**Background**

A hobbyist who writes navigation software needs a small robot to try it on at home. The product is a stepper motor driven hobby robot for indoor floors. It drives until it touches something, backs off, turns and drives on, and works out its position from the motor steps it has commanded. It will be opened and rewired often.

**Goals**

- Drive at 0.25 m/s or more.
- Move in increments of 1.5 mm or less per full motor step.
- Turn on the spot within a 250 mm circle.
- Feel a head-on contact and tell whether it is on the left or the right.
- Run for half an hour on its own rechargeable supply.
- Let the user cut the drives while the software keeps running.
- Let drives, wheels and battery come out without taking the frame apart.

**Constraints**

- Volume: one a year.
- Size: at most 210 mm long, 180 mm wide and 125 mm high.
- Mass: at most 1.4 kg.
- Supply: 12 V nominal, 10.8 W when driving.
- Floor: dry, level and indoors.
- Bumps: running into a chair leg at full speed puts 110 N on the middle of the front, or 65 N on one end of the part that feels contact. Neither may break anything.
- Handling: a hand may press down on the frame with 100 N.
- Computer link: RS-232 through a nine-pin D-sub socket, which must be reachable with the robot assembled.

The designer's answer:

**1. What the brief asks of the drive**

At the 1.4 kg limit the robot weighs 13.7 N. I allow 5% of that for rolling drag (0.69 N) and 0.3 m/s² for speeding up (0.42 N). With two driven wheels of 31 mm radius, each needs 1.11 / 2 x 0.031 = 0.017 N m.

A 62 mm wheel straight on a 1.8 degree motor moves π x 62 / 200 = 0.97 mm a step. At 90 rpm it runs at 0.29 m/s. A NEMA 17 motor, 34 mm long, should give about 0.11 N m at standstill and 0.05 N m at that speed, which is still three times the need. A gearbox would add torque that I don't need, and play that counted steps can't see. I drive the wheels directly.

**2. Two wheels at mid-length, and a tail caster**

Steered front wheels, as on a car, can't turn the robot on the spot. Two wheels on one line can, run in opposite senses. The motors sit back to back with 6 mm between them, and the tyres' middles are 94 mm apart.

The decks are 160 mm squares with 40 mm cut off each corner. A plain square's corners would swing at 113 mm, outside the bumper's 110 mm, and the tail could catch what the front had cleared. Cut, they swing at 89 mm.

**3. Motors sunk through the lower deck**

The lower deck lies 21 to 25 mm above the floor, which leaves height for a swivel caster. The axle is at 31 mm, so the 42 mm motors hang through a window and clear the floor by 10 mm.

Motors standing on the deck would raise the axle to 46 mm. With the same 9 mm above them for leads, everything higher goes up 15 mm and the robot becomes 126 mm tall, over the limit. The wheels would grow to 92 mm and a step to 1.45 mm.

The window's wheel slots run out to 67 mm from the centre line. A wheel slides off its shaft inside them and drops out. The tyre's top reaches 1 mm into the upper deck, so that deck is slotted to the same line.

**4. Frame**

Both decks are 4 mm acrylic, held 36 mm apart by four brass posts on a 100 mm square. With 100 N in the middle of the upper deck, the bending moment is 100 x 100 / 4 = 2,500 N mm. The section there has 90 mm of width left between slots and lead hole, so the stress is 2,500 / (90 x 4² / 6) = 10 MPa. The hole's edge sees about twice that, still low against acrylic's 70 MPa.

On wheels and caster alone, a hand ahead of the wheels would tip the robot onto its nose, and one outside them onto its side. Eight printed skids therefore stand under the lower deck's corners, 2 mm clear of the floor. Their feet reach 76.5 mm out and the deck's edge 80 mm. The robot leans before they touch, which carries the upper deck's edge, 63 mm above them, further out:

- At the nose it leans 3 degrees. 100 N on the edge tips with 100 x 7 = 700 N mm, and the robot's weight holds it with 11.9 x 83 = 990 N mm.
- At the sides the stretched tyres lift the feet to 3 mm, and it leans 6 degrees. 100 x 10 = 1,000 N mm beats 11.9 x 72 = 860 N mm.
- At the tail the trailing caster's rollers stand only 8 mm inside the feet, and it leans 15 degrees. 100 x 20 = 2,000 N mm beats 11.9 x 55 = 650 N mm.

**5. Wheels that come off by hand**

- A brass hub sits on the motor shaft's flat with a set screw. Its hexagon drives a printed nylon disc, and a wing cap with an M8 x 1 insert clamps it.
- The tyre is silicone, stretched 2 mm into the disc's groove and keyed by six lugs, so that it can't creep and spoil the count.
- The motor's own bearings carry the robot. A hand pressing right over one wheel puts about 110 N on it, 12 mm outside the front bearing, and the 5 mm shaft sees 110 x 12 / 12.1 = 109 MPa, about half its yield. That bearing takes 110 x 40 / 28 = 157 N of its static 670 N or so.

**6. Battery behind the axle**

Ten AA nickel-metal hydride cells give 12 V, and 1.3 Ah / 0.9 A = 1.4 hours. A 12 V lead-acid block of like capacity weighs over half a kilogram, which breaks the mass limit, and is too tall for the 36 mm gap.

One row of ten cells would be 145 mm wide, and the deck's tail is 88 mm wide there. Two tiers of five are 73 mm wide over the tape. Their 220 g, centred 51 mm behind the axle, move the centre of gravity 220 x 51 / 1,210 = 9 mm back and keep the caster down. Hook-and-loop tape holds the pack, and two spacers stop it 1.5 mm short of the motors.

**7. Caster**

A fixed skid would drag sideways in every turn. I use two 684 ball bearings as rollers, trailing the swivel by 5.5 mm, and two more in the swivel, so that a small side force turns it. The pin and axle are stainless steel, pressed into a brass block.

A hand pressing beside the caster puts 100 N on one roller, 11.9 mm from the pin's axis. A 3 mm pin end would see 100 x 11.9 / 2.7 = 440 MPa. The pin therefore enters the block at 4 mm, with 2 mm of brass beside it, and sees 100 x 11.9 / 6.3 = 190 MPa. Soft bar yields near that, so the pin is turned from cold-drawn bar with a yield of at least 400 MPa. The swivel bearings, 4 mm between centres, take 100 x 11.9 / 4 = 300 N each, over the 225 N or so that a 684 bears at rest. They must be set at least 8 mm apart before release.

**8. A bumper that spares its switches**

Two push switches, 60 mm apart, tell left from right. Each closes at 1.6 N and bears 50 N. A rod fixed straight to them would pass on 110 / 2 = 55 N each, which is too much.

So the rod floats on two springs of 0.87 N/mm. Each switch closes after about 1.6 mm. At the full 5 mm stroke it feels 0.87 x 5.2 = 4.5 N, and then the rod meets the printed angle, which passes the rest to the deck. A flat wall needs 3.2 N to trip both. With drag that is (3.2 + 0.7) / 2 x 0.031 = 0.06 N m a wheel, within the standstill torque.

**9. Electronics and wiring**

- The driver board carries the fuse, polarity diode, 5 V regulator and one bridge per motor. Each coil takes 0.16 A, and the bridges allow 0.6 A.
- The motor rail takes 0.65 A and the 5 V rail 0.25 A, so 0.9 A x 12 V = 10.8 W.
- One toggle switches everything. The other cuts only the motors.
- The controller sits 15 mm above, on spacers. The D-sub socket stands upright at the rear, clear of it.
- Every lead ends in a keyed plug. The lead holes in the upper deck pass those plugs, and the battery leads lift out of an open notch.

**Making one robot**

Nothing here needs moulds or dies. A few holes are drilled or reamed in a jig.

- Decks and tyres: laser-cut from sheet. The lower deck's insert holes are drilled to size.
- Motor brackets: laser-cut brass, with two feet bent on a brake.
- Posts and hubs: turned from brass hexagon bar.
- Caster pin and axle: turned stainless steel, the pin from cold-drawn bar. Caster block: milled brass.
- Wheel discs, wing caps, skids, caster mount, pack cap, bumper rod and angle: printed in nylon powder. The mount's bearing seat is printed small and reamed.
- Bumper springs: coiled from spring wire.
- Boards: etched and drilled FR4, soldered.
- Bought: motors, bearings, cells, switches, connectors, spacers, inserts and screws.

**Assembly**

1. Melt sixteen inserts into the lower deck and screw on the posts and the skids. Fit the pack stops to the upper deck, lay it on and tighten the short spacers.
2. Screw each motor to its bracket, fix the hub, and raise the unit through the window. Its feet screw on from below.
3. Bring each wheel up through its slot and screw on the wing cap.
4. Screw on the finished caster, then the finished bumper.
5. Slide the pack in from the rear up to its stops.
6. Pass the leads up through the upper deck. Screw down the driver board, then the controller. Plug in the leads, the battery last.

Drives, wheels, caster, bumper and pack come out the same way, with the frame still together.

**Check against the brief**

- Speed: met on the motor estimate, 0.29 m/s against 0.25.
- Increment: met, 0.97 mm against 1.5. Stretched over its groove, the tyre comes to nearly 64 mm and the step to about 1.0 mm, so the user drives 2,000 steps along a tape measure and sets the distance per step from that.
- Turning circle: met, 220 mm over the bumper against 250.
- Left or right contact: missed at the sides. The rod tells left from right over its own 85 mm, but the robot is 160 mm wide. Obstacles beyond the rod's ends, or outside heights of 29 to 35 mm, go unfelt. Before release, the rod must carry a face as wide and as high as the robot, with its ends swept back to turn within 250 mm. Its guides and end load then have to be worked out anew.
- Running time: met on cell capacity, 1.4 hours against 0.5.
- Supply: 12 V nominal is met. The 10.8 W isn't shown: it has no margin on estimated currents, and a full pack draws more. It must be measured, and the bridges must limit the current unless the buyer ties the figure to 12 V.
- Drive cut-off: met by the motor toggle. There is no separate emergency stop.
- Removal with the frame together: met, though the driver board may have to be lifted to pass a motor's plug back through the upper deck.
- Volume: met, with no moulds or dies.
- Size: met, 182 x 160 x 111 mm against 210 x 180 x 125.
- Mass: estimated at 1.21 kg, to be weighed.
- Floor: met on smooth floors. The caster block clears the floor by only 1 mm and the skids by 2 mm, so carpet is to be tested.
- Bump loads: to be tested. At one end the rod sees about 65 x 6 / 16 = 24 MPa where its spring seat is cut in, but the angle needs a trial.
- Hand load: missed on the outer 5 mm of the tail and the outer 2 mm of the sides, where 100 N still tips the robot over. Elsewhere to be tested. The deck holds in the middle, and the caster's pin sees at most 190 MPa of its 400, but its swivel bearings are overloaded. Pressed ahead of the wheels or outside them, the robot leans by up to about 6 degrees, until the skids take the load. The lower deck then carries up to 100 N over the 24 mm from a post to a skid. Beside a wheel slot only 29 mm of its width is left, so it sees 100 x 24 / (29 x 4² / 6) = 31 MPa, and the decks' edges need a trial. The skids may drag on carpet. Before release, their feet must splay 8 mm further out. The tail then leans 7 degrees, and 100 x 3.5 = 350 N mm stands against 11.9 x 70 = 830 N mm. The robot grows to about 188 x 171 mm, within the limits, and the deck's 31 MPa to 100 x 32 / (29 x 4² / 6) = 41 MPa. The post's hole about doubles that, past acrylic's strength, so the lower deck must also become 6 mm thick, which gives 18 MPa.
- RS-232 socket: met, at the rear. The link itself is to be tested.

The model doesn't have the wide bumper face or the splayed feet yet: it still has the bare 85 mm rod and straight skids. Nor does it have the respaced swivel bearings, the 6 mm deck, or the boards' fuse, diode, bridges and controller chip.

The largest trade-off is that nothing measures the wheels. A bump at full speed can cost steps without the software knowing.

design.py (build123d, millimetres) builds the pieces and their assembly, and ends with product, the parts list, where each made piece names the folder of its shop programs. Its other words: bodies: what moves as one, the first standing still; joins: how the copies of a body hold; joints: a tree, each at 0 in the pose drawn; after: joints that move first; holds_by: the pair that keeps a setting, or hand, or load; stops: copies that meet at the end of a range; rolls: how it runs on the floor; springs: their two ends; cables: drawn only; order: each copy with the way it comes from, and how far; show: about six seconds of the product at work; along: threaded on before the wire is fixed; in_place: wound, tied or threaded where it sits; yearly: how many are made in a year; spec: the ratings, loads, sizes and flows of such a product; turn: leaves its place by turning; drives: what moves each axis. Part 1 of 2:

FILE: design.py
"""An octagonal two-deck robot with two stepper-driven wheels, a tail caster and a bumper.

+x is forward, -y the robot's right side; the origin is on the floor under the middle of the axle.
"""
from math import atan, cos, degrees, radians, sin

from build123d import *

# Fasteners
M3, M3_PITCH, M3_CORE, M3_CLEAR = 3, 0.5, 2.5, 3.4
WASHER_T, NUT_H, LOCK_NUT_H, INSERT_D = 0.5, 2.4, 4, 4
DRILL_POINT = 0.3  # of the diameter
SHEET_T, BEND_R = 2.28, 2.3

# Decks and posts
DECK, DECK_CORNER, DECK_T = 160, 40, 4
LOWER_Z, DECK_GAP = 21, 36
LOWER_TOP = LOWER_Z + DECK_T
UPPER_Z = LOWER_TOP + DECK_GAP
UPPER_TOP = UPPER_Z + DECK_T
POST_PITCH = 100
POSTS = [(sx * POST_PITCH / 2, sy * POST_PITCH / 2) for sx in (-1, 1) for sy in (-1, 1)]
POST_AF, POST_HEX, POST_NECK_D = 5.5, 30, 4.5
POST_H = DECK_GAP - WASHER_T
POST_STUD, POST_TAP, POST_DRILL = 9, 7, 10
POST_RELIEF_D, POST_RELIEF, POST_CHAMFER = 2.3, 1.3, 0.4
WINDOW_R = 2
MOTOR_WINDOW = 44
WHEEL_SLOT, WHEEL_SLOT_IN, TYRE_SLOT, TYRE_SLOT_IN = 68, 34, 36, 41
WHEEL_SLOT_OUT = 67  # in both decks; the lower slot is wider, so that wing cap and wheel come off in place
LEFT_LEAD_HOLE, RIGHT_LEAD_HOLE, BUMPER_LEAD_HOLE = (-2, 9, 18), (31, -7.5, 18), (69, 25, 12)  # x, y, a diameter that the plug passes
MOTOR_NOTCH_X, MOTOR_NOTCH_W = 36, 12  # the right motor's leads pass it as the drive goes in
PACK_NOTCH_AT, PACK_NOTCH_W = (-47, 65), 5  # open to the deck's edge: the pack's leads lift out of it

# Wheels
WHEEL_D, WHEEL_FACE_Y = 62, 50
AXLE_Z = WHEEL_D / 2
TYRE_T, TYRE_W, TYRE_STRETCH = 4, 4, 2
DISC_D, DISC_T, DISC_BORE = 60.5, 6, 8.4
DISC_Y = WHEEL_FACE_Y - DISC_T
TYRE_BORE = WHEEL_D - 2 * TYRE_T
GROOVE_D = TYRE_BORE + TYRE_STRETCH  # the tyre is drawn at its free size
RECESS_D, RECESS = 25, 1
SECTORS = 6
ARC_SLOT_R, ARC_SLOT_W, ARC_SLOT_ANGLE = 22.5, 4, 24
RIM_SLOT_R, RIM_SLOT_W = 21, 3
LUG_W, LUG_L, LUG_R = RIM_SLOT_W - 0.2, 2.5, 0.5  # the tyre's lugs key it to the radial slots
DISC_HOLE_R, DISC_HOLE_D = 16.5, 4.1
HUB_AF, HUB_SEAT, HUB_PLAY, COLLAR_T = 14.287, 2.5, 0.2, 4.5  # 9/16 inch hexagon bar, which drives the disc
HUB_THREAD, HUB_PITCH, HUB_L, HUB_BORE = 8, 1, 14, 5
HUB_RELIEF_D, HUB_RELIEF, HUB_CHAMFER, SET_SCREW_L, SET_SCREW_Z = 6.7, 2, 0.7, 5, -1.7
LEAD_IN = 0.3
WING_CAP_D, WING_CAP_FLANGE, WING_CAP_BOSS, WING_CAP_NOSE, WING_CAP_H = 24, 2, 14, 11, 10
HUB_NUT_D, HUB_NUT_SEAT, HUB_NUT_L = 10, 9.9, 5  # a threaded insert in the wing cap
WING_T, WING_H, WING_FILLET, WING_ANGLE = 2.5, 6, 2.2, 140

# Motors, NEMA 17
MOTOR, MOTOR_L, MOTOR_HOLES, MOTOR_FACE_Y = 42, 34, 31, 37
PILOT_D, PILOT_H = 22, 2
SHAFT_D, SHAFT_L, SHAFT_FLAT = HUB_BORE - 0.02, 22, 2
FRONT_CAP, STACK, CAP_POCKET, CAP_CORNER, STACK_CORNER = 8, 17, 3.5, 3.5, 6
POLES, POLE_W, YOKE_AF, ROTOR_D, ROTOR_TEETH, MAGNET_T = 8, 3.6, 35, 22, 50, 2
AIR_GAP = 0.1
FORMER_T, COIL_R, COIL_DEPTH, COIL_BUILD = 0.6, 13, 4, 2.4
MOTOR_BEARING = (5, 16, 5)
FRONT_BEARING_Z, REAR_BEARING_Z = -4.5, -32.5
TIE_HEAD_Z, TIE_TIP_Z = -31.5, -5.2
LEADS_Z, GROMMET_H = -29.5, 0.7

# Motor brackets
BRACKET_W, BRACKET_SLOPE, BRACKET_PILOT = 65, 11.5, 22.4
BRACKET_EYE_X, BRACKET_EYE_Z, BRACKET_EYE_D = 26, 11.5, 2.5
FOOT_RELIEF, FOOT_L, FOOT_HOLE_X, FOOT_HOLE_IN = 2.5, 15, 28, 10
FOOT_Z = LOWER_Z - AXLE_Z
RELIEF_TOP = FOOT_Z + BEND_R + 2.5
FOOT_SCREWS = [(sx * FOOT_HOLE_X, sy * (MOTOR_FACE_Y - FOOT_HOLE_IN)) for sy in (-1, 1) for sx in (-1, 1)]

# Caster
SWIVEL_X, SWIVEL_ANGLE, TRAIL = -63, 25, 5.5
ROLLER = (4, 9, 4)  # bearing 684
ROLLER_Z = ROLLER[1] / 2
MOUNT_REAR, MOUNT_FRONT, MOUNT_W, MOUNT_H = 8, 23, 21, 8.5
MOUNT_CHEEK, MOUNT_WEB, MOUNT_R = 3, 4, 6
MOUNT_SCREWS = [(SWIVEL_X + x, 0) for x in (11, 19)]
MOUNT_BOSS, MOUNT_LIP, MOUNT_BORE = 13, 1, 7.6  # two bearings 684 lie between the lip and the deck, which has the same bore
MOUNT_SEAT, MOUNT_SEAT_D = 2 * ROLLER[2], ROLLER[1] - 0.05  # printed small, and reamed to a light press
PIN_COLLAR_D, PIN_COLLAR = 5.5, MOUNT_LIP + 0.5
BLOCK_PIN_BORE, BLOCK_AXLE_BORE, PRESS, PIN_TIP = 4, 5, 0.03, 5
BLOCK_T, BLOCK_TOP_W, BLOCK_R = 8, 8, 3.5
BLOCK_TOP = LOWER_Z - MOUNT_SEAT - PIN_COLLAR
AXLE_MID, AXLE_END, CLIP_GROOVE_D, CLIP_GROOVE = 17, 1.2, 3.2, 0.65  # grooves for DIN 6799 3.2
AXLE_D, AXLE_COLLAR_D, AXLE_COLLAR = 5, 6, 1
AXLE_L = AXLE_MID + 2 * (ROLLER[2] + CLIP_GROOVE + AXLE_END)
PIN_L = PIN_COLLAR + MOUNT_SEAT + CLIP_GROOVE + AXLE_END

# Skids, one under each corner of the lower deck
SKID_D, SKID_BORE, SKID_WEB, SKID_CHAMFER, SKID_FLOOR_GAP, SKID_IN = 11, 8, 4, 1, 2, 8
SKID_L = LOWER_Z - SKID_FLOOR_GAP
SKID_FAR, SKID_NEAR = DECK / 2 - SKID_IN, DECK / 2 - DECK_CORNER
SKIDS = [(sx * x, sy * y) for x, y in ((SKID_FAR, SKID_NEAR), (SKID_NEAR, SKID_FAR)) for sx in (-1, 1) for sy in (-1, 1)]

# Battery pack, IEC HR6 nickel-metal hydride cells
CELL_D, CELL_L, CELL_PITCH, CELL_COLUMNS, PACK_REAR_X = 14.3, 50.3, 14.5, 5, -76
CELL_BUTTON_D, CELL_BUTTON, CELL_RIM_D, CELL_CRIMP = 5.1, 1.2, 11, 4
RED_CELLS = [(0, 1), (3, 1)]  # column, tier
TAPE_W, TAPE_T, TAPE_X = 25, 0.3, -69
PAD_T = 1  # hook and loop, mated
PAD_L = (CELL_COLUMNS - 1) * CELL_PITCH
PACK_Z = LOWER_TOP + PAD_T + TAPE_T + CELL_PITCH
PACK_FRONT_X = PACK_REAR_X + CELL_L
LINK_W, LINK_WAIST, LINK_T, TAB_EYE, TAB_HOLE, RING_T = 4, 2, 0.15, 3.5, 1.2, 0.3
FUSE_L, FUSE_BODY = 21, (10, 5, 1)
FUSE_GAP, LINK_GAPS = 2, (1, 3, 4)  # the gaps between columns that are bridged at the front
CAP_ROOM, CAP_WALL, CAP_RIB = 2, 1.2, 3
CAP_PEG_D, CAP_PEG_L, CAP_PEG_PITCH = 6, 8, 3 * CELL_PITCH
PACK_WIRE_D, PACK_WIRES_Y = 1.5, (24, 2 * CELL_PITCH)  # where the red and the black lead leave the cap
SPACER_AF, STOP_L, STOP_PITCH = 5, 8, 32
PACK_STOPS = [(PACK_FRONT_X + CAP_ROOM + CAP_WALL + SPACER_AF / 2, s * STOP_PITCH / 2) for s in (-1, 1)]

# Bumper: the rod floats on two springs, which stand on the switches; the angle guides it and stops it
BUMPER_X, BUMPER_Z, BUMPER_D, BUMPER_L, BUMPER_EDGE = 99, 32, 6, 85, 1
BUMPER_STROKE, BUMPER_WEB, BUMPER_WEB_W, BUMPER_SPOT_FACE, BUMPER_PLAY = 5, 10, 50, 1, 0.3
SWITCH_PITCH, SWITCH_PINS = 60, 5.08
SWITCH_BODY, SWITCH_H, SWITCH_TRAVEL, PLUNGER_D, PLUNGER_FLANGE = 6, 3.5, 0.5, 3.5, 0.5
SPRING_D, SPRING_WIRE, SPRING_COILS, SPRING_FITTED, SPRING_FREE = 5.6, 0.5, 5.5, 10.5, 11.2  # 0.87 N/mm
SPRING_SEAT = SWITCH_H + SWITCH_TRAVEL + PLUNGER_FLANGE
PIP_D, PIP_H = 4.2, 1.2  # in each end of a spring
DOWEL_D, DOWEL_L, DOWEL_WALL, DOWEL_SEAT, DOWEL_BACK, DOWEL_PITCH = 2, 12, 0.4, 1.95, 7, 44  # spring pins
ANGLE_W, ANGLE_T, ANGLE_FOOT, ANGLE_FOOT_HOLE, ANGLE_HOLES = 44, 4, 16, 10, 28
ANGLE_EAR_W, ANGLE_LEG_HOLE, ANGLE_H = 37, 23, 27.5
SHELF_T, SHELF_L, SHELF_ROOT, CHEEK_T = 3, 13.5, 3, 2
CHEEK_Y = (SWITCH_PITCH + SWITCH_BODY) / 2 + BUMPER_PLAY + CHEEK_T
BUMPER_YAW = degrees(atan(BUMPER_STROKE / (CHEEK_Y + DOWEL_PITCH / 2)))  # hit at one end, it swings about the far dowel
BUMPER_YAW_SLIDE = DOWEL_PITCH / 2 * sin(radians(BUMPER_YAW))

# Boards
BOARD_T, BOARD_HOLE, GRID = 1.6, 3.2, 2.54
BUMPER_BOARD_W, BUMPER_BOARD_H, BUMPER_BOARD_Z = 80, 32, 23
BUMPER_BOARD_X = DECK / 2 + 0.4
BUMPER_BOARD_FRONT = BUMPER_BOARD_X + BOARD_T
PERF_D, PERF_COLUMNS, PERF_ROWS = 1, 30, 11
ANGLE_SCREWS = [(BUMPER_BOARD_FRONT - ANGLE_FOOT_HOLE, s * ANGLE_HOLES / 2) for s in (-1, 1)]
INSERTS = FOOT_SCREWS + ANGLE_SCREWS + MOUNT_SCREWS + SKIDS
BUMPER_BOARD_HOLES = [(s * ANGLE_HOLES / 2, LOWER_Z + ANGLE_LEG_HOLE - BUMPER_BOARD_Z) for s in (-1, 1)]
SWITCHES = [(s * SWITCH_PITCH / 2, BUMPER_Z - BUMPER_BOARD_Z) for s in (-1, 1)]
BUMPER_PADS = (BUMPER_LEAD_HOLE[1], 22)
DRIVER_X, DRIVER_W, DRIVER_SPACER = (-75, 65), 108, 10
DRIVER_Z = UPPER_TOP + DRIVER_SPACER
DRIVER_TOP = DRIVER_Z + BOARD_T
CONTROLLER_X, CONTROLLER_W, CONTROLLER_SPACER = (-64, 42), 80, 15
CONTROLLER_Z = DRIVER_TOP + CONTROLLER_SPACER
CONTROLLER_TOP = CONTROLLER_Z + BOARD_T
CONTROLLER_HOLES = [(38, -36), (38, 36), (-57, -18), (-57, 18)]
SPACER_STUD, SPACER_TAP = 8, 7
DSUB_AT, DSUB_PITCH, DSUB_SPACER, DSUB_FLANGE = (-70, -21), 25, 12, (30.8, 12.5, 0.8)  # D-sub, shell size E
DSUB_HOLES = [(DSUB_AT[0], DSUB_AT[1] + s * DSUB_PITCH / 2) for s in (-1, 1)]
DSUB_PINS = [((2 - k) * 2.77, 1.42) for k in range(5)] + [((1.5 - k) * 2.77, -1.42) for k in range(4)]  # a socket counts from the right
TOGGLES = [(-70.5, 20.5), (-70.5, 6.5)]
TOGGLE_BODY, TOGGLE_LIFT, TOGGLE_PIN, TOGGLE_PINS, TOGGLE_BUSH_D, TOGGLE_BUSH = (7, 13, 9), 2.5, (1.25, 0.8), 4.7, 6, 5.5
TOGGLE_PIVOT, TOGGLE_LEVER, TOGGLE_THROW = 15, 12, 12
CAN_AT, CAN_D, CAN_L, CAN_PITCH = (-47, -30), 5, 26, 29
REGULATOR_AT, REGULATOR_TAB, REGULATOR_BODY, REGULATOR_EYE, REGULATOR_LEGS = (20, 7), (10.2, 15.5, 1.3), (9.2, 4.5), 2.8, 17  # TO-220
FUSE_HOLDER_AT, FUSE_HOLDER_HOLE = (7, 47), 2.7
SINK, SINK_H, SINK_T, SINK_FINS, SINK_SLIT = 25, 9.5, 1.2, 5, 1.5
PIN_TAIL, PAD_HOLE, TOGGLE_HOLE = 3, 1.1, 1.6

# Headers on the 2.54 grid: x, y, ways, turn (0: the wires leave toward -y)
HEADER_DEPTH, HEADER_BASE, HEADER_WALL, HEADER_PIN = 5.8, 3.2, 11.7, 0.64
PLUG_H, PLUG_WIRE_Z, PLUG_FRONT, CONTACT_GRIP = 17.7, 14.5, 3.2, 0.04
LEFT_MOTOR_HEADER, RIGHT_MOTOR_HEADER = (-34, -46.5, 6, 0), (34, 46.5, 6, 180)
BUS_HEADER, SIGNAL_HEADER = (12.5, -46.5, 4, 0), (52, 0, 4, 90)
BUMPER_HEADER, PACK_HEADER = (59, BUMPER_LEAD_HOLE[1], 3, 90), (-40, 46.5, 2, 180)
TOP_BUS_HEADER, TOP_SIGNAL_HEADER, SPARE_HEADER = (12.5, -34.5, 4, 0), (21, 0, 4, 90), (-3, -34.5, 3, 0)
DRIVER_HEADERS = [LEFT_MOTOR_HEADER, RIGHT_MOTOR_HEADER, BUS_HEADER, SIGNAL_HEADER, BUMPER_HEADER, PACK_HEADER]
CONTROLLER_HEADERS = [TOP_BUS_HEADER, TOP_SIGNAL_HEADER, SPARE_HEADER]

UP = (Align.CENTER, Align.CENTER, Align.MIN)
DOWN = (Align.CENTER, Align.CENTER, Align.MAX)


def row(count, pitch):
    """Evenly spaced offsets about 0."""
    return [(k - (count - 1) / 2) * pitch for k in range(count)]


def header_pins(x, y, ways, turn):
    return [(x + u * cos(radians(turn)), y + u * sin(radians(turn))) for u in row(ways, GRID)]


def half_section(*points):
    """The section of a round piece, as (radius, z) corners."""
    with BuildSketch(Plane.XZ) as section:
        with BuildLine():
            Polyline(*points, close=True)
        make_face()
    return section.sketch


def hexagon(across):
    with BuildSketch() as outline:
        RegularPolygon(across / 2, 6, major_radius=False)
    return outline.sketch


def cut_square(side, corner):
    with BuildSketch() as square:
        Rectangle(side, side)
        chamfer(square.vertices(), corner)
    return square.sketch


# Chassis

def make_lower_deck():
    with BuildPart() as deck:
        extrude(cut_square(DECK, DECK_CORNER), DECK_T)
        with BuildSketch() as window:
            Rectangle(MOTOR_WINDOW, 2 * WHEEL_SLOT_OUT)
            with GridLocations(0, WHEEL_SLOT_IN + WHEEL_SLOT_OUT, 1, 2):
                Rectangle(WHEEL_SLOT, WHEEL_SLOT_OUT - WHEEL_SLOT_IN)
            with Locations((0, RIGHT_LEAD_HOLE[1])):
                Rectangle(MOTOR_NOTCH_X, MOTOR_NOTCH_W, align=(Align.MIN, Align.CENTER))
            fillet(window.vertices(), WINDOW_R)
            with Locations(*POSTS):
                Circle(M3_CLEAR / 2)
            with Locations((SWIVEL_X, 0)):
                Circle(MOUNT_BORE / 2)
        extrude(amount=DECK_T, mode=Mode.SUBTRACT)
        with Locations(*INSERTS):
            Hole(INSERT_D / 2)
    return deck.part


def make_upper_deck():
    with BuildPart() as deck:
        extrude(cut_square(DECK, DECK_CORNER), DECK_T)
        with BuildSketch():
            with GridLocations(0, TYRE_SLOT_IN + WHEEL_SLOT_OUT, 1, 2):
                RectangleRounded(TYRE_SLOT, WHEEL_SLOT_OUT - TYRE_SLOT_IN, WINDOW_R)
            with Locations(*POSTS, *PACK_STOPS):
                Circle(M3_CLEAR / 2)
            SlotCenterPoint(Vector(PACK_NOTCH_AT) + Vector(-PACK_NOTCH_W, PACK_NOTCH_W), PACK_NOTCH_AT, PACK_NOTCH_W)
            for x, y, d in (LEFT_LEAD_HOLE, RIGHT_LEAD_HOLE, BUMPER_LEAD_HOLE):
                with Locations((x, y)):
                    Circle(d / 2)
        extrude(amount=DECK_T, mode=Mode.SUBTRACT)
    return deck.part


def make_post():
    top = POST_H + POST_STUD
    with BuildPart() as post:
        with BuildSketch():
            RegularPolygon(POST_AF / 2, 6, major_radius=False)
        extrude(amount=POST_HEX)
        revolve(half_section(
            (0, POST_HEX), (POST_NECK_D / 2, POST_HEX), (POST_NECK_D / 2, POST_H), (POST_RELIEF_D / 2, POST_H),
            (POST_RELIEF_D / 2, POST_H + POST_RELIEF), (M3 / 2, POST_H + POST_RELIEF), (M3 / 2, top - POST_CHAMFER),
            (M3 / 2 - POST_CHAMFER, top), (0, top)), Axis.Z)
        revolve(half_section(
            (0, 0), (M3 / 2, 0), (M3 / 2, POST_TAP), (M3_CORE / 2, POST_TAP), (M3_CORE / 2, POST_DRILL),
            (0, POST_DRILL + DRILL_POINT * M3_CORE)), Axis.Z, mode=Mode.SUBTRACT)
    return post.part


def make_skid():
    """The deck's underside is z = 0; the screw's head lies up inside, clear of the floor."""
    outside = SKID_D / 2
    with BuildPart() as skid:
        revolve(half_section(
            (M3_CLEAR / 2, 0), (outside, 0), (outside, SKID_CHAMFER - SKID_L), (outside - SKID_CHAMFER, -SKID_L),
            (SKID_BORE / 2, -SKID_L), (SKID_BORE / 2, -SKID_WEB), (M3_CLEAR / 2, -SKID_WEB)), Axis.Z)
    return skid.part


# Drive

def make_motor_bracket():
    """The motor's face lies on z = 0 and y is up; the feet hook under the lower deck."""
    half, wing, tab = MOTOR / 2, BRACKET_W / 2, MOTOR / 2 + FOOT_RELIEF
    with BuildPart() as bracket:
        with BuildSketch():
            with BuildLine():
                Polyline((0, -half), (half, -half), (half, RELIEF_TOP - FOOT_RELIEF / 2))
                RadiusArc((half, RELIEF_TOP - FOOT_RELIEF / 2), (tab, RELIEF_TOP - FOOT_RELIEF / 2), FOOT_RELIEF / 2)
                Polyline((tab, RELIEF_TOP - FOOT_RELIEF / 2), (tab, FOOT_Z + BEND_R), (wing, FOOT_Z + BEND_R),
                         (wing, half - BRACKET_SLOPE), (wing - BRACKET_SLOPE, half), (0, half))
                mirror(about=Plane.YZ)
            make_face()
            Circle(BRACKET_PILOT / 2, mode=Mode.SUBTRACT)
            with GridLocations(MOTOR_HOLES, MOTOR_HOLES, 2, 2):
                Circle(M3_CLEAR / 2, mode=Mode.SUBTRACT)
            with Locations((-BRACKET_EYE_X, BRACKET_EYE_Z), (BRACKET_EYE_X, BRACKET_EYE_Z)):
                Circle(BRACKET_EYE_D / 2, mode=Mode.SUBTRACT)
        extrude(amount=SHEET_T)
        with BuildSketch(Plane.YZ.offset(tab), Plane.YZ.offset(-wing)):
            with BuildLine():
                RadiusArc((FOOT_Z + BEND_R, 0), (FOOT_Z, -BEND_R), -BEND_R)
                Polyline((FOOT_Z, -BEND_R), (FOOT_Z, -FOOT_L), (FOOT_Z - SHEET_T, -FOOT_L), (FOOT_Z - SHEET_T, -BEND_R))
                RadiusArc((FOOT_Z - SHEET_T, -BEND_R), (FOOT_Z + BEND_R, SHEET_T), BEND_R + SHEET_T)
                Line((FOOT_Z + BEND_R, SHEET_T), (FOOT_Z + BEND_R, 0))
            make_face()
        extrude(amount=wing - tab, dir=(1, 0, 0))
        with Locations(*[Location((s * FOOT_HOLE_X, FOOT_Z, -FOOT_HOLE_IN), (-90, 0, 0)) for s in (-1, 1)]):
            Hole(M3_CLEAR / 2, SHEET_T)
    return bracket.part


def make_hub():
    """The disc's inner face lies on z = 0, and the hexagon reaches into it."""
    thread = HUB_THREAD / 2
    with BuildPart() as hub:
        extrude(Pos(Z=-COLLAR_T) * hexagon(HUB_AF), COLLAR_T + HUB_SEAT)
        revolve(half_section(
            (0, HUB_SEAT), (HUB_RELIEF_D / 2, HUB_SEAT), (HUB_RELIEF_D / 2, HUB_SEAT + HUB_RELIEF), (thread, HUB_SEAT + HUB_RELIEF),
            (thread, HUB_L - HUB_CHAMFER), (thread - HUB_CHAMFER, HUB_L), (0, HUB_L)), Axis.Z)
        with Locations(Location((0, 0, -COLLAR_T), (180, 0, 0))):
            CounterSinkHole(HUB_BORE / 2, HUB_BORE / 2 + LEAD_IN, counter_sink_angle=90)
        with Locations(Location((0, HUB_AF / 2, SET_SCREW_Z), (-90, 0, 0))):
            Hole(M3 / 2, HUB_AF / 2)
    return hub.part


def make_wheel_disc():
    rim, lip = DISC_D / 2, (DISC_T - TYRE_W) / 2
    with BuildPart() as disc:
        revolve(half_section(
            (DISC_BORE / 2, 0), (rim, 0), (rim, lip), (GROOVE_D / 2, lip), (GROOVE_D / 2, DISC_T - lip), (rim, DISC_T - lip),
            (rim, DISC_T), (RECESS_D / 2, DISC_T), (RECESS_D / 2, DISC_T - RECESS), (DISC_BORE / 2, DISC_T - RECESS)), Axis.Z)
        extrude(hexagon(HUB_AF + HUB_PLAY), HUB_SEAT, mode=Mode.SUBTRACT)
        chamfer(disc.faces().sort_by(Axis.Z)[0].inner_wires()[0].edges(), LEAD_IN)
        with BuildSketch():
            with PolarLocations(0, SECTORS):
                SlotArc(CenterArc((0, 0), ARC_SLOT_R, -ARC_SLOT_ANGLE / 2, ARC_SLOT_ANGLE, mode=Mode.PRIVATE), ARC_SLOT_W)
            with PolarLocations(rim, SECTORS, 180 / SECTORS):
                SlotCenterToCenter(2 * (rim - RIM_SLOT_R), RIM_SLOT_W)
            with PolarLocations(DISC_HOLE_R, SECTORS):
                Circle(DISC_HOLE_D / 2)
        extrude(amount=DISC_T, mode=Mode.SUBTRACT)
    return disc.part


def make_tyre():
    with BuildPart() as tyre:
        with BuildSketch() as ring:
            Circle(WHEEL_D / 2)
            Circle(TYRE_BORE / 2, mode=Mode.SUBTRACT)
            with PolarLocations(TYRE_BORE / 2, SECTORS, 180 / SECTORS):
                Rectangle(2 * LUG_L, LUG_W)
            fillet([v for v in ring.face().inner_wires()[0].vertices() if abs(v.Y) > LUG_W], LUG_R)
        extrude(amount=TYRE_W)
    return tyre.part


def make_wing_cap():
    """The wheel's wing nut; its flange bears on the disc at z = 0, and its nose passes over the lower deck."""
    boss = WING_CAP_BOSS / 2
    with BuildPart() as cap:
        with BuildSketch() as wings:
            Circle(boss)
            Rectangle(2 * WING_CAP_D, WING_T)
            fillet([v for v in wings.vertices() if abs(v.X) < boss], WING_FILLET)
            Circle(WING_CAP_D / 2, mode=Mode.INTERSECT)
        extrude(amount=WING_H)
        Cylinder(WING_CAP_D / 2, WING_CAP_FLANGE, align=UP)
        Cylinder(WING_CAP_NOSE / 2, WING_CAP_H, align=UP)
        chamfer(cap.edges().sort_by(Axis.Z)[-1], LEAD_IN)
        with Locations(Rot(X=180)):
            CounterBoreHole(DISC_BORE / 2, HUB_NUT_SEAT / 2, HUB_NUT_L)
    return cap.part


# The bought stepper motor: its face lies on z = 0, the shaft points to +z, the leads leave toward +y

def pole_outline():
    """Eight poles with their shoes, inside the octagonal yoke."""
    with BuildSketch() as poles:
        Circle(COIL_R - 0.2)
        with PolarLocations(COIL_R, POLES, 180 / POLES):
            Rectangle(COIL_R / 2, 1, mode=Mode.SUBTRACT)
        with PolarLocations(ROTOR_D / 2, POLES):
            Rectangle((YOKE_AF - ROTOR_D) / 2, POLE_W, align=(Align.MIN, Align.CENTER))
        Circle(ROTOR_D / 2 + AIR_GAP, mode=Mode.SUBTRACT)
    return poles.sketch


def octagon(across):
    with BuildSketch() as outline:
        RegularPolygon(across / 2, POLES, major_radius=False, rotation=180 / POLES)
    return outline.sketch


def make_motor_stator():
    with BuildPart() as stator:
        with BuildSketch(Plane.XY.offset(-FRONT_CAP)):
            add(cut_square(MOTOR, STACK_CORNER))
            add(octagon(YOKE_AF), mode=Mode.SUBTRACT)
            add(pole_outline())
            for pole in range(POLES):
                with PolarLocations(ROTOR_D / 2, 5, pole * 360 / POLES - 720 / ROTOR_TEETH, 1800 / ROTOR_TEETH):
                    Rectangle(1.2, 0.7, mode=Mode.SUBTRACT)
            with GridLocations(MOTOR_HOLES, MOTOR_HOLES, 2, 2):
                Circle(BOARD_HOLE / 2, mode=Mode.SUBTRACT)
        extrude(amount=-STACK)
    return stator.part


def make_motor_former():
    with BuildPart() as former:
        with BuildSketch():
            add(octagon(YOKE_AF + 2 * FORMER_T))
            add(octagon(YOKE_AF - FORMER_T), mode=Mode.SUBTRACT)
        extrude(amount=FORMER_T + COIL_BUILD)
        with BuildSketch():
            add(pole_outline())
        extrude(amount=FORMER_T)
    return former.part


def make_motor_coil():
    """Wound round the pole that lies along +x."""
    with BuildPart() as coil:
        with BuildSketch(Plane.YZ.offset(COIL_R)):
            RectangleRounded(POLE_W + 2 * COIL_BUILD, STACK + 2 * (FORMER_T + COIL_BUILD), COIL_BUILD)
            Rectangle(POLE_W, STACK + 2 * FORMER_T, mode=Mode.SUBTRACT)
        extrude(amount=COIL_DEPTH)
    return coil.part


def make_motor_front_cap():
    with BuildPart() as cap:
        extrude(cut_square(MOTOR, CAP_CORNER), -FRONT_CAP)
        Cylinder(PILOT_D / 2, PILOT_H, align=UP)
        with BuildSketch(Plane.XY.offset(-FRONT_CAP)):
            add(octagon(YOKE_AF + 3 * FORMER_T))
        extrude(amount=CAP_POCKET, mode=Mode.SUBTRACT)
        with Locations((0, 0, FRONT_BEARING_Z)):
            Cylinder(MOTOR_BEARING[1] / 2, MOTOR_BEARING[2], align=UP, mode=Mode.SUBTRACT)
        Hole(SHAFT_D)
        with GridLocations(MOTOR_HOLES, MOTOR_HOLES, 2, 2):
            Hole(M3 / 2)
    return cap.part


def make_motor_rear_cap():
    with BuildPart() as cap:
        with BuildSketch(Plane.XY.offset(-MOTOR_L)):
            add(cut_square(MOTOR, CAP_CORNER))
        extrude(amount=MOTOR_L - FRONT_CAP - STACK)
        with BuildSketch(Plane.XY.offset(-FRONT_CAP - STACK)):
            add(octagon(YOKE_AF + 3 * FORMER_T))
        extrude(amount=-CAP_POCKET, mode=Mode.SUBTRACT)
        with Locations((0, 0, REAR_BEARING_Z - WASHER_T)):
            Cylinder(MOTOR_BEARING[1] / 2, STACK, align=UP, mode=Mode.SUBTRACT)
        Hole(SHAFT_D)
        with Locations(Location((0, 0, -MOTOR_L), (180, 0, 0))), GridLocations(MOTOR_HOLES, MOTOR_HOLES, 2, 2):
            CounterBoreHole(BOARD_HOLE / 2, 3, MOTOR_L + TIE_HEAD_Z)
        with Locations((0, MOTOR / 2, LEADS_Z)):
            Box(7, 14, 6, mode=Mode.SUBTRACT)
    return cap.part


def make_motor_grommet():
    with BuildPart() as grommet:
        with BuildSketch(Plane(origin=(0, MOTOR / 2, LEADS_Z), x_dir=(1, 0, 0), z_dir=(0, 1, 0))):
            RectangleRounded(9, 8, 1)
        extrude(amount=GROMMET_H)
        with Locations((0, MOTOR / 2 - 1, LEADS_Z)):
            Box(7, 2, 6)
            Box(5, 10, 4.6, mode=Mode.SUBTRACT)
    return grommet.part


def make_motor_rotor():
    """Two toothed cups, half a tooth apart, with the magnet between them."""
    cup = (STACK - MAGNET_T) / 2
    with BuildPart() as rotor:
        revolve(half_section(
            (0, REAR_BEARING_Z), (SHAFT_D / 2, REAR_BEARING_Z), (SHAFT_D / 2, REAR_BEARING_Z + MOTOR_BEARING[2]),
            (3.5, REAR_BEARING_Z + MOTOR_BEARING[2]), (3.5, -FRONT_CAP - STACK), (ROTOR_D / 2 - 1, -FRONT_CAP - STACK),
            (ROTOR_D / 2 - 1, -FRONT_CAP), (3.5, -FRONT_CAP), (3.5, FRONT_BEARING_Z), (SHAFT_D / 2, FRONT_BEARING_Z),
            (SHAFT_D / 2, SHAFT_L - LEAD_IN), (SHAFT_D / 2 - LEAD_IN, SHAFT_L), (0, SHAFT_L)), Axis.Z)
        for z, offset_angle in ((-FRONT_CAP - cup, 0), (-FRONT_CAP - STACK, 180 / ROTOR_TEETH)):
            with BuildSketch(Plane.XY.offset(z)):
                Circle(ROTOR_D / 2 - 0.6)
                with PolarLocations(ROTOR_D / 2 - 0.5, ROTOR_TEETH, offset_angle):
                    Rectangle(1, 0.6)
            extrude(amount=cup)
        with Locations((0, SHAFT_FLAT, PILOT_H + 0.5)):
            Box(SHAFT_D, 1, SHAFT_L, align=(Align.CENTER, Align.MIN, Align.MIN), mode=Mode.SUBTRACT)
    return rotor.part


# Caster

def make_caster_mount():
    """The swivel's axis is z; the deck's underside is z = 0."""
    with BuildPart() as mount:
        with BuildSketch(Plane.XZ) as cheek:
            with Locations((-MOUNT_REAR, 0)):
                Rectangle(MOUNT_REAR + MOUNT_FRONT, MOUNT_H, align=(Align.MIN, Align.MAX))
            fillet(cheek.vertices().group_by(Axis.Y)[0], MOUNT_R)
        extrude(amount=MOUNT_W / 2, both=True)
        with Locations((0, 0, -MOUNT_WEB)):
            Box(3 * MOUNT_FRONT, MOUNT_W - 2 * MOUNT_CHEEK, MOUNT_H, align=DOWN, mode=Mode.SUBTRACT)
        Cylinder(MOUNT_BOSS / 2, MOUNT_SEAT + MOUNT_LIP, align=DOWN)
        CounterBoreHole(MOUNT_BORE / 2, MOUNT_SEAT_D / 2, MOUNT_SEAT)
        chamfer(mount.faces().sort_by(Axis.Z)[-1].inner_wires()[0].edges(), LEAD_IN)
        with Locations(*[(x - SWIVEL_X, y) for x, y in MOUNT_SCREWS]):
            Hole(M3_CLEAR / 2)
    return mount.part


def block_outline():
    """The caster block from the side: a flat top round the pin, a round heel round the axle."""
    half, rear, low = BLOCK_TOP_W / 2, -TRAIL - BLOCK_R, ROLLER_Z - BLOCK_R
    with BuildSketch() as outline:
        Polygon((half, BLOCK_TOP), (-half, BLOCK_TOP), (rear, BLOCK_TOP + half + rear), (rear, low), (-half, low), (half, BLOCK_TOP - PIN_TIP), align=None)
        fillet([v for v in outline.vertices() if v.X < -TRAIL or v.Y < ROLLER_Z], BLOCK_R)
    return outline.sketch


def make_caster_block():
    with BuildPart() as block:
        with BuildSketch(Plane.XZ):
            add(block_outline())
            with Locations((-TRAIL, ROLLER_Z)):
                Circle(BLOCK_AXLE_BORE / 2, mode=Mode.SUBTRACT)
        extrude(amount=BLOCK_T / 2, both=True)
        Hole(BLOCK_PIN_BORE / 2)
    return block.part


def make_caster_pin():
    """Its collar stands on the block at z = 0, and carries the swivel's inner rings."""
    tip, seat, groove = (BLOCK_PIN_BORE + PRESS) / 2, ROLLER[0] / 2, PIN_COLLAR + MOUNT_SEAT
    with BuildPart() as pin:
        revolve(half_section(
            (0, -PIN_TIP), (tip - LEAD_IN, -PIN_TIP), (tip, LEAD_IN - PIN_TIP), (tip, 0), (PIN_COLLAR_D / 2, 0), (PIN_COLLAR_D / 2, PIN_COLLAR),
            (seat, PIN_COLLAR), (seat, groove), (CLIP_GROOVE_D / 2, groove), (CLIP_GROOVE_D / 2, groove + CLIP_GROOVE), (seat, groove + CLIP_GROOVE),
            (seat, PIN_L - LEAD_IN), (seat - LEAD_IN, PIN_L), (0, PIN_L)), Axis.Z)
    return pin.part


def make_caster_axle():
    """Pressed through the block from +z, up to its collar."""
    seat, end, groove = ROLLER[0] / 2, AXLE_MID / 2, AXLE_MID / 2 + ROLLER[2]
    tight, collar = (BLOCK_AXLE_BORE + PRESS) / 2, BLOCK_T / 2 + AXLE_COLLAR
    with BuildPart() as axle:
        revolve(half_section(
            (0, 0), (seat, 0), (seat, groove), (CLIP_GROOVE_D / 2, groove), (CLIP_GROOVE_D / 2, groove + CLIP_GROOVE),
            (seat, groove + CLIP_GROOVE), (seat, AXLE_L / 2 - LEAD_IN), (seat - LEAD_IN, AXLE_L / 2), (0, AXLE_L / 2)), Axis.Z)
        mirror(about=Plane.XY)
        revolve(half_section(
            (0, -end), (tight - 0.2, -end), (tight, 0.2 - end), (tight, BLOCK_T / 2), (AXLE_COLLAR_D / 2, BLOCK_T / 2), (AXLE_COLLAR_D / 2, collar),
            (AXLE_D / 2, collar), (AXLE_D / 2, end - 0.2), (AXLE_D / 2 - 0.2, end), (0, end)), Axis.Z)
    return axle.part


# Battery pack

def make_cell():
    """The can is rolled in under its seal, and its rim stands round the plus button."""
    shoulder = CELL_L - CELL_BUTTON
    with BuildPart() as cell:
        Cylinder(CELL_D / 2, shoulder, align=UP)
        chamfer(cell.edges().filter_by(GeomType.CIRCLE), 0.4)
        with Locations((0, 0, shoulder - CELL_CRIMP)):
            Torus(CELL_D / 2 + 0.3, 0.7, mode=Mode.SUBTRACT)
        with Locations((0, 0, shoulder)):
            Hole(CELL_RIM_D / 2, 0.4)
        Cylinder(CELL_BUTTON_D / 2, CELL_L, align=UP)
    return cell.part


def make_pack_tape():
    with BuildPart() as tape:
        with BuildSketch():
            RectangleRounded(CELL_COLUMNS * CELL_PITCH + 2 * TAPE_T, 2 * (CELL_PITCH + TAPE_T), CELL_PITCH / 2 + TAPE_T)
            RectangleRounded(CELL_COLUMNS * CELL_PITCH, 2 * CELL_PITCH, CELL_PITCH / 2, mode=Mode.SUBTRACT)
        extrude(amount=TAPE_W)
    return tape.part


def make_pad_half():
    with BuildPart() as pad:
        Box(TAPE_W, PAD_L, PAD_T / 2, align=UP)
    return pad.part


def make_pack_fuse():
    with BuildPart() as fuse:
        Box(FUSE_L, LINK_W, LINK_T, align=UP)
        Box(*FUSE_BODY, align=UP)
    return fuse.part


def make_cell_link():
    with BuildPart() as link:
        with BuildSketch() as outline:
            Rectangle(CELL_PITCH, LINK_WAIST)
            with GridLocations(CELL_PITCH, 0, 2, 1):
                Circle(LINK_W / 2)
            fillet([v for v in outline.vertices() if abs(v.Y) > LINK_WAIST / 4], LINK_WAIST)
        extrude(amount=LINK_T)
    return link.part


def make_cell_tab():
    """Welded to its cell at the origin, and ending inside that cell's rim; the lead goes into its eye."""
    with BuildPart() as tab:
        with BuildSketch():
            SlotCenterPoint((TAB_EYE / 2, 0), (0, 0), LINK_W)
            with Locations((TAB_EYE, 0)):
                Circle(TAB_HOLE / 2, mode=Mode.SUBTRACT)
        extrude(amount=LINK_T)
    return tab.part


def make_pack_cap():
    """Covers the pack's front end, which lies on z = 0; y is up. Its rib parts the two tiers, and its pegs enter between the cells."""
    wide, high = PAD_L + CELL_D, CELL_PITCH + CELL_D
    with BuildPart() as cap:
        with BuildSketch():
            RectangleRounded(wide, high, CELL_D / 2)
        extrude(amount=CAP_ROOM + CAP_WALL)
        with BuildSketch():
            RectangleRounded(wide - 2 * CAP_WALL, high - 2 * CAP_WALL, CELL_D / 2 - CAP_WALL)
            with Locations(*[(y, high / 2) for y in PACK_WIRES_Y]):
                Rectangle(PACK_WIRE_D, 4 * CAP_WALL)
            Rectangle(PAD_L, CAP_RIB, mode=Mode.SUBTRACT)
        extrude(amount=CAP_ROOM, mode=Mode.SUBTRACT)
        with Locations((0, 0, CAP_ROOM)), GridLocations(CAP_PEG_PITCH, 0, 2, 1):
            Cylinder(CAP_PEG_D / 2, CAP_ROOM + CAP_PEG_L, align=DOWN)
        chamfer(cap.edges().group_by(Axis.Z)[0], 2 * LEAD_IN)
    return cap.part


# Bumper

def make_bumper_rod():
    """Along y; its web and its two spring seats face -x."""
    with BuildPart() as rod:
        Cylinder(BUMPER_D / 2, BUMPER_L, rotation=(90, 0, 0))
        fillet(rod.edges().filter_by(GeomType.CIRCLE), BUMPER_EDGE)
        with BuildSketch() as web:
            Rectangle(BUMPER_WEB, BUMPER_WEB_W, align=(Align.MAX, Align.CENTER))
            fillet(web.vertices().group_by(Axis.X)[0], WINDOW_R)
        extrude(amount=BUMPER_D / 2, both=True)
        with Locations(*[Location((0, y, 0), (0, -90, 0)) for y in row(2, SWITCH_PITCH)]):
            Cylinder(SPRING_D / 2, BUMPER_D / 2 - BUMPER_SPOT_FACE, align=UP)
            with Locations((0, 0, BUMPER_D / 2 - BUMPER_SPOT_FACE)):
                Cylinder(SPRING_D / 2 + BUMPER_PLAY, BUMPER_D / 2, align=UP, mode=Mode.SUBTRACT)
                Cone(PIP_D / 2, PIP_D / 2 - LEAD_IN, PIP_H, align=UP)
        with Locations((-DOWEL_BACK, 0)), GridLocations(0, DOWEL_PITCH, 1, 2):
            Hole(DOWEL_SEAT / 2)
    return rod.part


def make_bumper_angle():
    """The deck lies on z = 0 and the bumper board on x = 0. The rod runs between two shelves, whose slots hold its dowels;
    the back wall and a cheek beside each switch end its stroke, and the foot's step bears on the deck's edge."""
    rod_x, rod_z, gap = BUMPER_X - BUMPER_BOARD_FRONT, BUMPER_Z - LOWER_Z, BUMPER_D + 2 * BUMPER_PLAY
    edge, step, wall = DECK / 2 - BUMPER_BOARD_FRONT, BUMPER_BOARD_Z - LOWER_Z - BUMPER_PLAY, rod_x - BUMPER_WEB - BUMPER_STROKE
    with BuildPart() as angle:
        with BuildSketch(Plane.XZ) as section:
            Polygon((-ANGLE_FOOT, 0), (-ANGLE_FOOT, -ANGLE_T), (ANGLE_T, -ANGLE_T), (ANGLE_T, rod_z), (0, rod_z), (0, step), (edge, step), (edge, 0), align=None)
            fillet(section.vertices().sort_by_distance((ANGLE_T, -ANGLE_T))[0], ANGLE_T)
        extrude(amount=ANGLE_W / 2, both=True)
        with BuildSketch(Plane.YZ) as ear:
            Rectangle(ANGLE_EAR_W, ANGLE_H, align=(Align.CENTER, Align.MIN))
            fillet(ear.vertices().group_by(Axis.Y)[-1], ANGLE_T)
        extrude(amount=ANGLE_T)
        with BuildSketch(Plane.XY.offset(rod_z)):
            Polygon((0, -CHEEK_Y), (SHELF_ROOT, -CHEEK_Y), (SHELF_L, -BUMPER_WEB_W / 2), (SHELF_L, BUMPER_WEB_W / 2), (SHELF_ROOT, CHEEK_Y), (0, CHEEK_Y), align=None)
            with Locations((rod_x - DOWEL_BACK + DOWEL_D / 2, 0)), GridLocations(0, DOWEL_PITCH, 1, 2):
                SlotOverall(BUMPER_STROKE + DOWEL_D + BUMPER_PLAY, DOWEL_D + 2 * BUMPER_PLAY, align=(Align.MAX, Align.CENTER), mode=Mode.SUBTRACT)
        extrude(amount=gap / 2 + SHELF_T, both=True)
        with Locations((wall, 0, rod_z)):
            Box(SHELF_L, 2 * CHEEK_Y, gap, align=(Align.MIN, Align.CENTER, Align.CENTER), mode=Mode.SUBTRACT)
        with Locations((0, 0, rod_z)):
            with GridLocations(0, SWITCH_PITCH, 1, 2):
                Box(2 * wall, SWITCH_BODY + 2 * BUMPER_PLAY, gap, mode=Mode.SUBTRACT)
            with GridLocations(0, 2 * CHEEK_Y - CHEEK_T, 1, 2):
                Box(rod_x - BUMPER_D / 2 - BUMPER_STROKE, CHEEK_T, gap, align=(Align.MIN, Align.CENTER, Align.CENTER))
        with Locations(*[(-ANGLE_FOOT_HOLE, y, 0) for y in row(2, ANGLE_HOLES)]):
            Hole(M3_CLEAR / 2)
        with Locations(*[Location((0, y, ANGLE_LEG_HOLE), (0, 90, 0)) for y in row(2, ANGLE_HOLES)]):
            Hole(INSERT_D / 2)
    return angle.part


def make_bumper_spring():
    with BuildPart() as spring:
        Cylinder(SPRING_D / 2, SPRING_FITTED, align=UP)
        Hole(SPRING_D / 2 - SPRING_WIRE)
    return spring.part


def make_push_switch_body():
    with BuildPart() as body:
        Box(SWITCH_BODY, SWITCH_BODY, SWITCH_H, align=UP)
        with Locations((0, 0, 1)):
            Cylinder(PLUNGER_D / 2 + 0.5, SWITCH_TRAVEL + PLUNGER_FLANGE, align=UP, mode=Mode.SUBTRACT)
            Cylinder(PLUNGER_D / 2 + 0.05, SWITCH_H, align=UP, mode=Mode.SUBTRACT)
        with GridLocations(0, SWITCH_PINS, 1, 2):
            Cylinder(0.45, PIN_TAIL, align=DOWN)
    return body.part


def make_push_switch_plunger():
    """With its round cap, on which the spring stands."""
    foot, cap, stem = 1 + SWITCH_TRAVEL, SWITCH_H + SWITCH_TRAVEL, PLUNGER_D / 2
    with BuildPart() as plunger:
        revolve(half_section(
            (0, foot), (stem + 0.4, foot), (stem + 0.4, foot + PLUNGER_FLANGE), (stem, foot + PLUNGER_FLANGE), (stem, cap), (SPRING_D / 2, cap),
            (SPRING_D / 2, SPRING_SEAT), (PIP_D / 2, SPRING_SEAT), (PIP_D / 2 - LEAD_IN, SPRING_SEAT + PIP_H), (0, SPRING_SEAT + PIP_H)), Axis.Z)
    return plunger.part


# Boards

def switch_pins():
    return [(x, y + v) for x, y in SWITCHES for v in row(2, SWITCH_PINS)]


def bumper_pads():
    return [(BUMPER_PADS[0] + u, BUMPER_PADS[1]) for u in row(3, GRID)]


def perf_holes():
    """The prototyping grid, left clear round screws and wired pads."""
    taken = [(p, 4.6) for p in BUMPER_BOARD_HOLES] + [(p, 2.3) for p in switch_pins() + bumper_pads()]
    grid = [(x, BUMPER_BOARD_H / 2 + y) for x in row(PERF_COLUMNS, GRID) for y in row(PERF_ROWS, GRID)]
    return [p for p in grid if all((Vector(p) - Vector(q)).length > clear for q, clear in taken)]


def make_bumper_board():
    with BuildPart() as board:
        with BuildSketch():
            Rectangle(BUMPER_BOARD_W, BUMPER_BOARD_H, align=(Align.CENTER, Align.MIN))
            for places, d in ((BUMPER_BOARD_HOLES, BOARD_HOLE), (switch_pins() + bumper_pads(), PAD_HOLE), (perf_holes(), PERF_D)):
                with Locations(*places):
                    Circle(d / 2, mode=Mode.SUBTRACT)
        extrude(amount=BOARD_T)
    return board.part


def dsub_pins():
    return [(DSUB_AT[0] - v, DSUB_AT[1] + u) for u, v in DSUB_PINS]


def toggle_pins(x, y):
    return [(x, y + v) for v in row(3, TOGGLE_PINS)]


def can_pins():
    return [(CAN_AT[0] + u, CAN_AT[1]) for u in row(2, CAN_PITCH)]


def regulator_pins():
    return [(REGULATOR_AT[0] + u, REGULATOR_AT[1] - REGULATOR_LEGS) for u in row(3, GRID)]


def make_driver_board():
    with BuildPart() as board:
        with BuildSketch():
            with Locations((DRIVER_X[0], 0)):
                Rectangle(DRIVER_X[1] - DRIVER_X[0], DRIVER_W, align=(Align.MIN, Align.CENTER))
            with Locations(*POSTS, *CONTROLLER_HOLES, *DSUB_HOLES, REGULATOR_AT):
                Circle(BOARD_HOLE / 2, mode=Mode.SUBTRACT)
            with Locations(*dsub_pins(), *regulator_pins(), *[p for h in DRIVER_HEADERS for p in header_pins(*h)]):
                Circle(PAD_HOLE / 2, mode=Mode.SUBTRACT)
            with Locations(*[p for t in TOGGLES for p in toggle_pins(*t)]):
                Circle(TOGGLE_HOLE / 2, mode=Mode.SUBTRACT)
            with Locations(FUSE_HOLDER_AT):
                Circle(FUSE_HOLDER_HOLE / 2, mode=Mode.SUBTRACT)
        extrude(amount=BOARD_T)
    return board.part


def make_controller_board():
    with BuildPart() as board:
        with BuildSketch():
            with Locations((CONTROLLER_X[0], 0)):
                Rectangle(CONTROLLER_X[1] - CONTROLLER_X[0], CONTROLLER_W, align=(Align.MIN, Align.CENTER))
            with Locations(*CONTROLLER_HOLES):
                Circle(BOARD_HOLE / 2, mode=Mode.SUBTRACT)
            with Locations(*can_pins(), *[p for h in CONTROLLER_HEADERS for p in header_pins(*h)]):
                Circle(PAD_HOLE / 2, mode=Mode.SUBTRACT)
        extrude(amount=BOARD_T)
    return board.part


# Bought parts on the boards: each stands on z = 0

def make_header(ways):
    with BuildPart() as header:
        Box(ways * GRID, HEADER_DEPTH, HEADER_BASE, align=UP)
        with Locations((0, HEADER_DEPTH / 2 - 0.5, 0)):
            Box(ways * GRID, 1, HEADER_WALL, align=UP)
        with Locations((0, 0, -PIN_TAIL)), GridLocations(GRID, 0, ways, 1):
            Box(HEADER_PIN, HEADER_PIN, PIN_TAIL + HEADER_WALL - 1, align=UP)
    return header.part


def make_plug(ways):
    """Insulation-displacement plug, keyed by the header's wall."""
    back = HEADER_DEPTH / 2
    with BuildPart() as plug:
        with BuildSketch(Plane.YZ):
            Polygon((-PLUG_FRONT, HEADER_BASE), (back - 1, HEADER_BASE), (back - 1, HEADER_WALL + 0.2), (back, HEADER_WALL + 0.2),
                    (back, PLUG_H), (-1.5, PLUG_H), (-1.5, PLUG_WIRE_Z + 1.3), (-PLUG_FRONT, PLUG_WIRE_Z + 1.3), align=None)
        extrude(amount=ways * GRID / 2, both=True)
        with GridLocations(GRID, 0, ways, 1):
            Box(HEADER_PIN - CONTACT_GRIP, HEADER_PIN - CONTACT_GRIP, HEADER_WALL, align=UP, mode=Mode.SUBTRACT)
            with Locations((0, -PLUG_FRONT, HEADER_BASE + 2)):
                Box(0.9, 1.6, 6.5, align=UP, mode=Mode.SUBTRACT)
            with Locations(Location((0, -PLUG_FRONT, PLUG_WIRE_Z), (90, 0, 0))):
                Hole(0.85, 2)
    return plug.part


def make_toggle_body():
    with BuildPart() as body:
        with Locations((0, 0, TOGGLE_LIFT)):
            Box(*TOGGLE_BODY, align=UP)
            fillet(body.edges().filter_by(Axis.Z), 0.6)
            with GridLocations(0, TOGGLE_PINS, 1, 3):
                Box(*TOGGLE_PIN, TOGGLE_LIFT, align=UP, mode=Mode.SUBTRACT)
        with Locations((0, 0, TOGGLE_LIFT + TOGGLE_BODY[2])):
            Hole(TOGGLE_BUSH_D / 2, 1)
    return body.part


def make_toggle_pin():
    with BuildPart() as pin:
        with Locations((0, 0, -PIN_TAIL)):
            Box(*TOGGLE_PIN, PIN_TAIL + 2 * TOGGLE_LIFT, align=UP)
    return pin.part


def make_toggle_bush():
    with BuildPart() as bush:
        with Locations((0, 0, TOGGLE_LIFT + TOGGLE_BODY[2] - 1)):
            Cylinder(TOGGLE_BUSH_D / 2, TOGGLE_BUSH + 1, align=UP)
        with BuildSketch(Plane.XY.offset(TOGGLE_LIFT + TOGGLE_BODY[2] + 2)):
            RegularPolygon(4, 6, major_radius=False, rotation=30)
        extrude(amount=1.6)
        with Locations((0, 0, TOGGLE_PIVOT)):
            Sphere(2.05, mode=Mode.SUBTRACT)
            Cylinder(1.7, TOGGLE_BUSH, align=UP, mode=Mode.SUBTRACT)
    return bush.part


def make_toggle_lever():
    """It pivots about the origin."""
    with BuildPart() as lever:
        Sphere(2)
        Cone(1.1, 1.4, TOGGLE_LEVER, align=UP)
        fillet(lever.edges().filter_by(GeomType.CIRCLE).sort_by(Axis.Z)[-1], 1)
    return lever.part


def d_outline(length, width):
    with BuildSketch() as outline:
        Trapezoid(length, width, 80, rotation=180)
        fillet(outline.vertices(), width / 4)
    return outline.sketch


def make_dsub_shell():
    with BuildPart() as shell:
        with BuildSketch(Plane.XY.offset(DSUB_SPACER)):
            RectangleRounded(*DSUB_FLANGE[:2], 1)
            with GridLocations(DSUB_PITCH, 0, 2, 1):
                Circle(BOARD_HOLE / 2, mode=Mode.SUBTRACT)
        extrude(amount=DSUB_FLANGE[2])
        extrude(Pos(Z=DSUB_SPACER) * d_outline(17.2, 7.9), 6.6, dir=(0, 0, 1))
        extrude(Pos(Z=DSUB_SPACER) * d_outline(19, 10.2), 3.5, dir=(0, 0, -1))
        extrude(d_outline(16.2, 7), 2 * DSUB_SPACER, dir=(0, 0, 1), mode=Mode.SUBTRACT)
    return shell.part

def make_dsub_insulator():
    with BuildPart() as insulator:
        extrude(Pos(Z=6) * d_outline(18, 9.2), DSUB_SPACER - 9.5, dir=(0, 0, 1))
        extrude(Pos(Z=6) * d_outline(16.2, 7), DSUB_SPACER + 0.6, dir=(0, 0, 1))
        with Locations(*[(u, v, DSUB_SPACER + 6.6) for u, v in DSUB_PINS]):
            Hole(0.55, 6)
    return insulator.part


def make_dsub_pin():
    with BuildPart() as pin:
        with Locations((0, 0, -PIN_TAIL)):
            Cylinder(0.45, PIN_TAIL + 6, align=UP)
    return pin.part


def make_can():
    """Axial electrolytic capacitor that hangs under z = 0."""
    with BuildPart() as can:
        with Locations(Location((0, 0, -CAN_D / 2), (0, 90, 0))):
            Cylinder(CAN_D / 2, CAN_L)
            fillet(can.edges().filter_by(GeomType.CIRCLE), 0.6)
            Cylinder(0.35, CAN_PITCH)
        with Locations((0, 0, -CAN_D / 2 - 0.5)), GridLocations(CAN_PITCH, 0, 2, 1):
            Cylinder(0.45, CAN_D / 2 + PIN_TAIL, align=UP)
    return can.part


def make_heat_sink():
    """A channel with slit sides, about the regulator's screw."""
    with BuildPart() as sink:
        Box(SINK, SINK, SINK_H, align=UP)
        with Locations((0, 0, SINK_T)):
            Box(SINK - 2 * SINK_T, SINK, SINK_H, align=UP, mode=Mode.SUBTRACT)
        with Locations((0, 0, 2 * SINK_T)), GridLocations(0, SINK / SINK_FINS, 1, SINK_FINS - 1):
            Box(SINK, SINK_SLIT, SINK_H, align=UP, mode=Mode.SUBTRACT)
        Hole(M3_CLEAR / 2)
    return sink.part


def make_regulator():
    """TO-220, lying on the heat sink with its screw hole at the origin and its legs bent down."""
    (wide, long, tab), (body, thick), legs = REGULATOR_TAB, REGULATOR_BODY, SINK_T + 2.5
    with BuildPart() as regulator:
        with Locations((0, REGULATOR_EYE - long, SINK_T)):
            Box(wide, long, tab, align=(Align.CENTER, Align.MIN, Align.MIN))
            Box(wide, body, thick, align=(Align.CENTER, Align.MIN, Align.MIN))
        with Locations((0, -REGULATOR_LEGS, legs)), GridLocations(GRID, 0, 3, 1):
            Box(0.8, body, 0.5, align=(Align.CENTER, Align.MIN, Align.MAX))
            Box(0.8, 0.5, legs + PIN_TAIL, align=DOWN)
        Hole(M3_CLEAR / 2)
    return regulator.part


# Standard parts

def make_pan_screw(length):
    with BuildPart() as screw:
        Cylinder(2.8, 2.4, align=UP)
        fillet(screw.edges().sort_by(Axis.Z)[-1], 1.3)
        with Locations((0, 0, 2.4)):
            Box(3, 0.7, 1.4, align=DOWN, mode=Mode.SUBTRACT)
            Box(0.7, 3, 1.4, align=DOWN, mode=Mode.SUBTRACT)
        Cylinder(M3 / 2, length, align=DOWN)
    return screw.part


def make_set_screw(length):
    with BuildPart() as screw:
        Cylinder(M3 / 2, length, align=DOWN)
        chamfer(screw.edges().sort_by(Axis.Z)[0], 0.35)
        extrude(hexagon(1.5), -1.5, mode=Mode.SUBTRACT)
    return screw.part


def make_nut():
    with BuildPart() as nut:
        extrude(hexagon(5.5), NUT_H)
        Hole(M3 / 2)
    return nut.part


def make_lock_nut():
    with BuildPart() as nut:
        extrude(hexagon(5.5), NUT_H)
        Cylinder(2.6, LOCK_NUT_H, align=UP)
        chamfer(nut.edges().sort_by(Axis.Z)[-1], 0.4)
        Hole(M3 / 2)
    return nut.part


def make_insert():
    with BuildPart() as insert:
        Cylinder(INSERT_D / 2, DECK_T, align=DOWN)
        Hole(M3 / 2)
    return insert.part


def make_ring(bore, outside, height):
    with BuildPart() as ring:
        Cylinder(outside / 2, height, align=UP)
        Hole(bore / 2)
    return ring.part


def make_spacer(length, stud):
    """Hexagon spacer: tapped through, or tapped at the top with a stud below."""
    with BuildPart() as spacer:
        extrude(hexagon(SPACER_AF), length)
        with Locations((0, 0, length)):
            Hole(M3 / 2, SPACER_TAP if stud else length)
        if stud:
            Cylinder(M3 / 2, stud, align=DOWN)
    return spacer.part


def make_dowel():
    # A slotted spring pin, closed up as it sits in its hole
    with BuildPart() as dowel:
        Cylinder(DOWEL_D / 2, DOWEL_L, align=UP)
        chamfer(dowel.edges().filter_by(GeomType.CIRCLE), DOWEL_WALL / 2)
        Hole(DOWEL_D / 2 - DOWEL_WALL)
    return dowel.part


def make_e_clip():
    with BuildPart() as clip:
        with BuildSketch():
            Circle(3.5)
            Circle(CLIP_GROOVE_D / 2, mode=Mode.SUBTRACT)
            Polygon((0, -1.2), (4, -1.7), (4, 1.7), (0, 1.2), align=None, mode=Mode.SUBTRACT)
        extrude(amount=0.6)
    return clip.part


# Places

SIDES = [Location(), Rot(Z=180)]  # right, left
MOTOR_FACES = [side * Location(Plane((0, -MOTOR_FACE_Y, AXLE_Z), (1, 0, 0), (0, -1, 0))) for side in SIDES]
MOTORS = [MOTOR_FACES[0] * Rot(Z=-90), MOTOR_FACES[1]]  # the right motor's leads leave forward, the left one's upward
WHEELS = [face * Pos(Z=DISC_Y - MOTOR_FACE_Y) for face in MOTOR_FACES]
MOTOR_BOLTS = GridLocations(MOTOR_HOLES, MOTOR_HOLES, 2, 2).local_locations
CASTER = Pos(SWIVEL_X, 0, 0) * Rot(Z=SWIVEL_ANGLE)
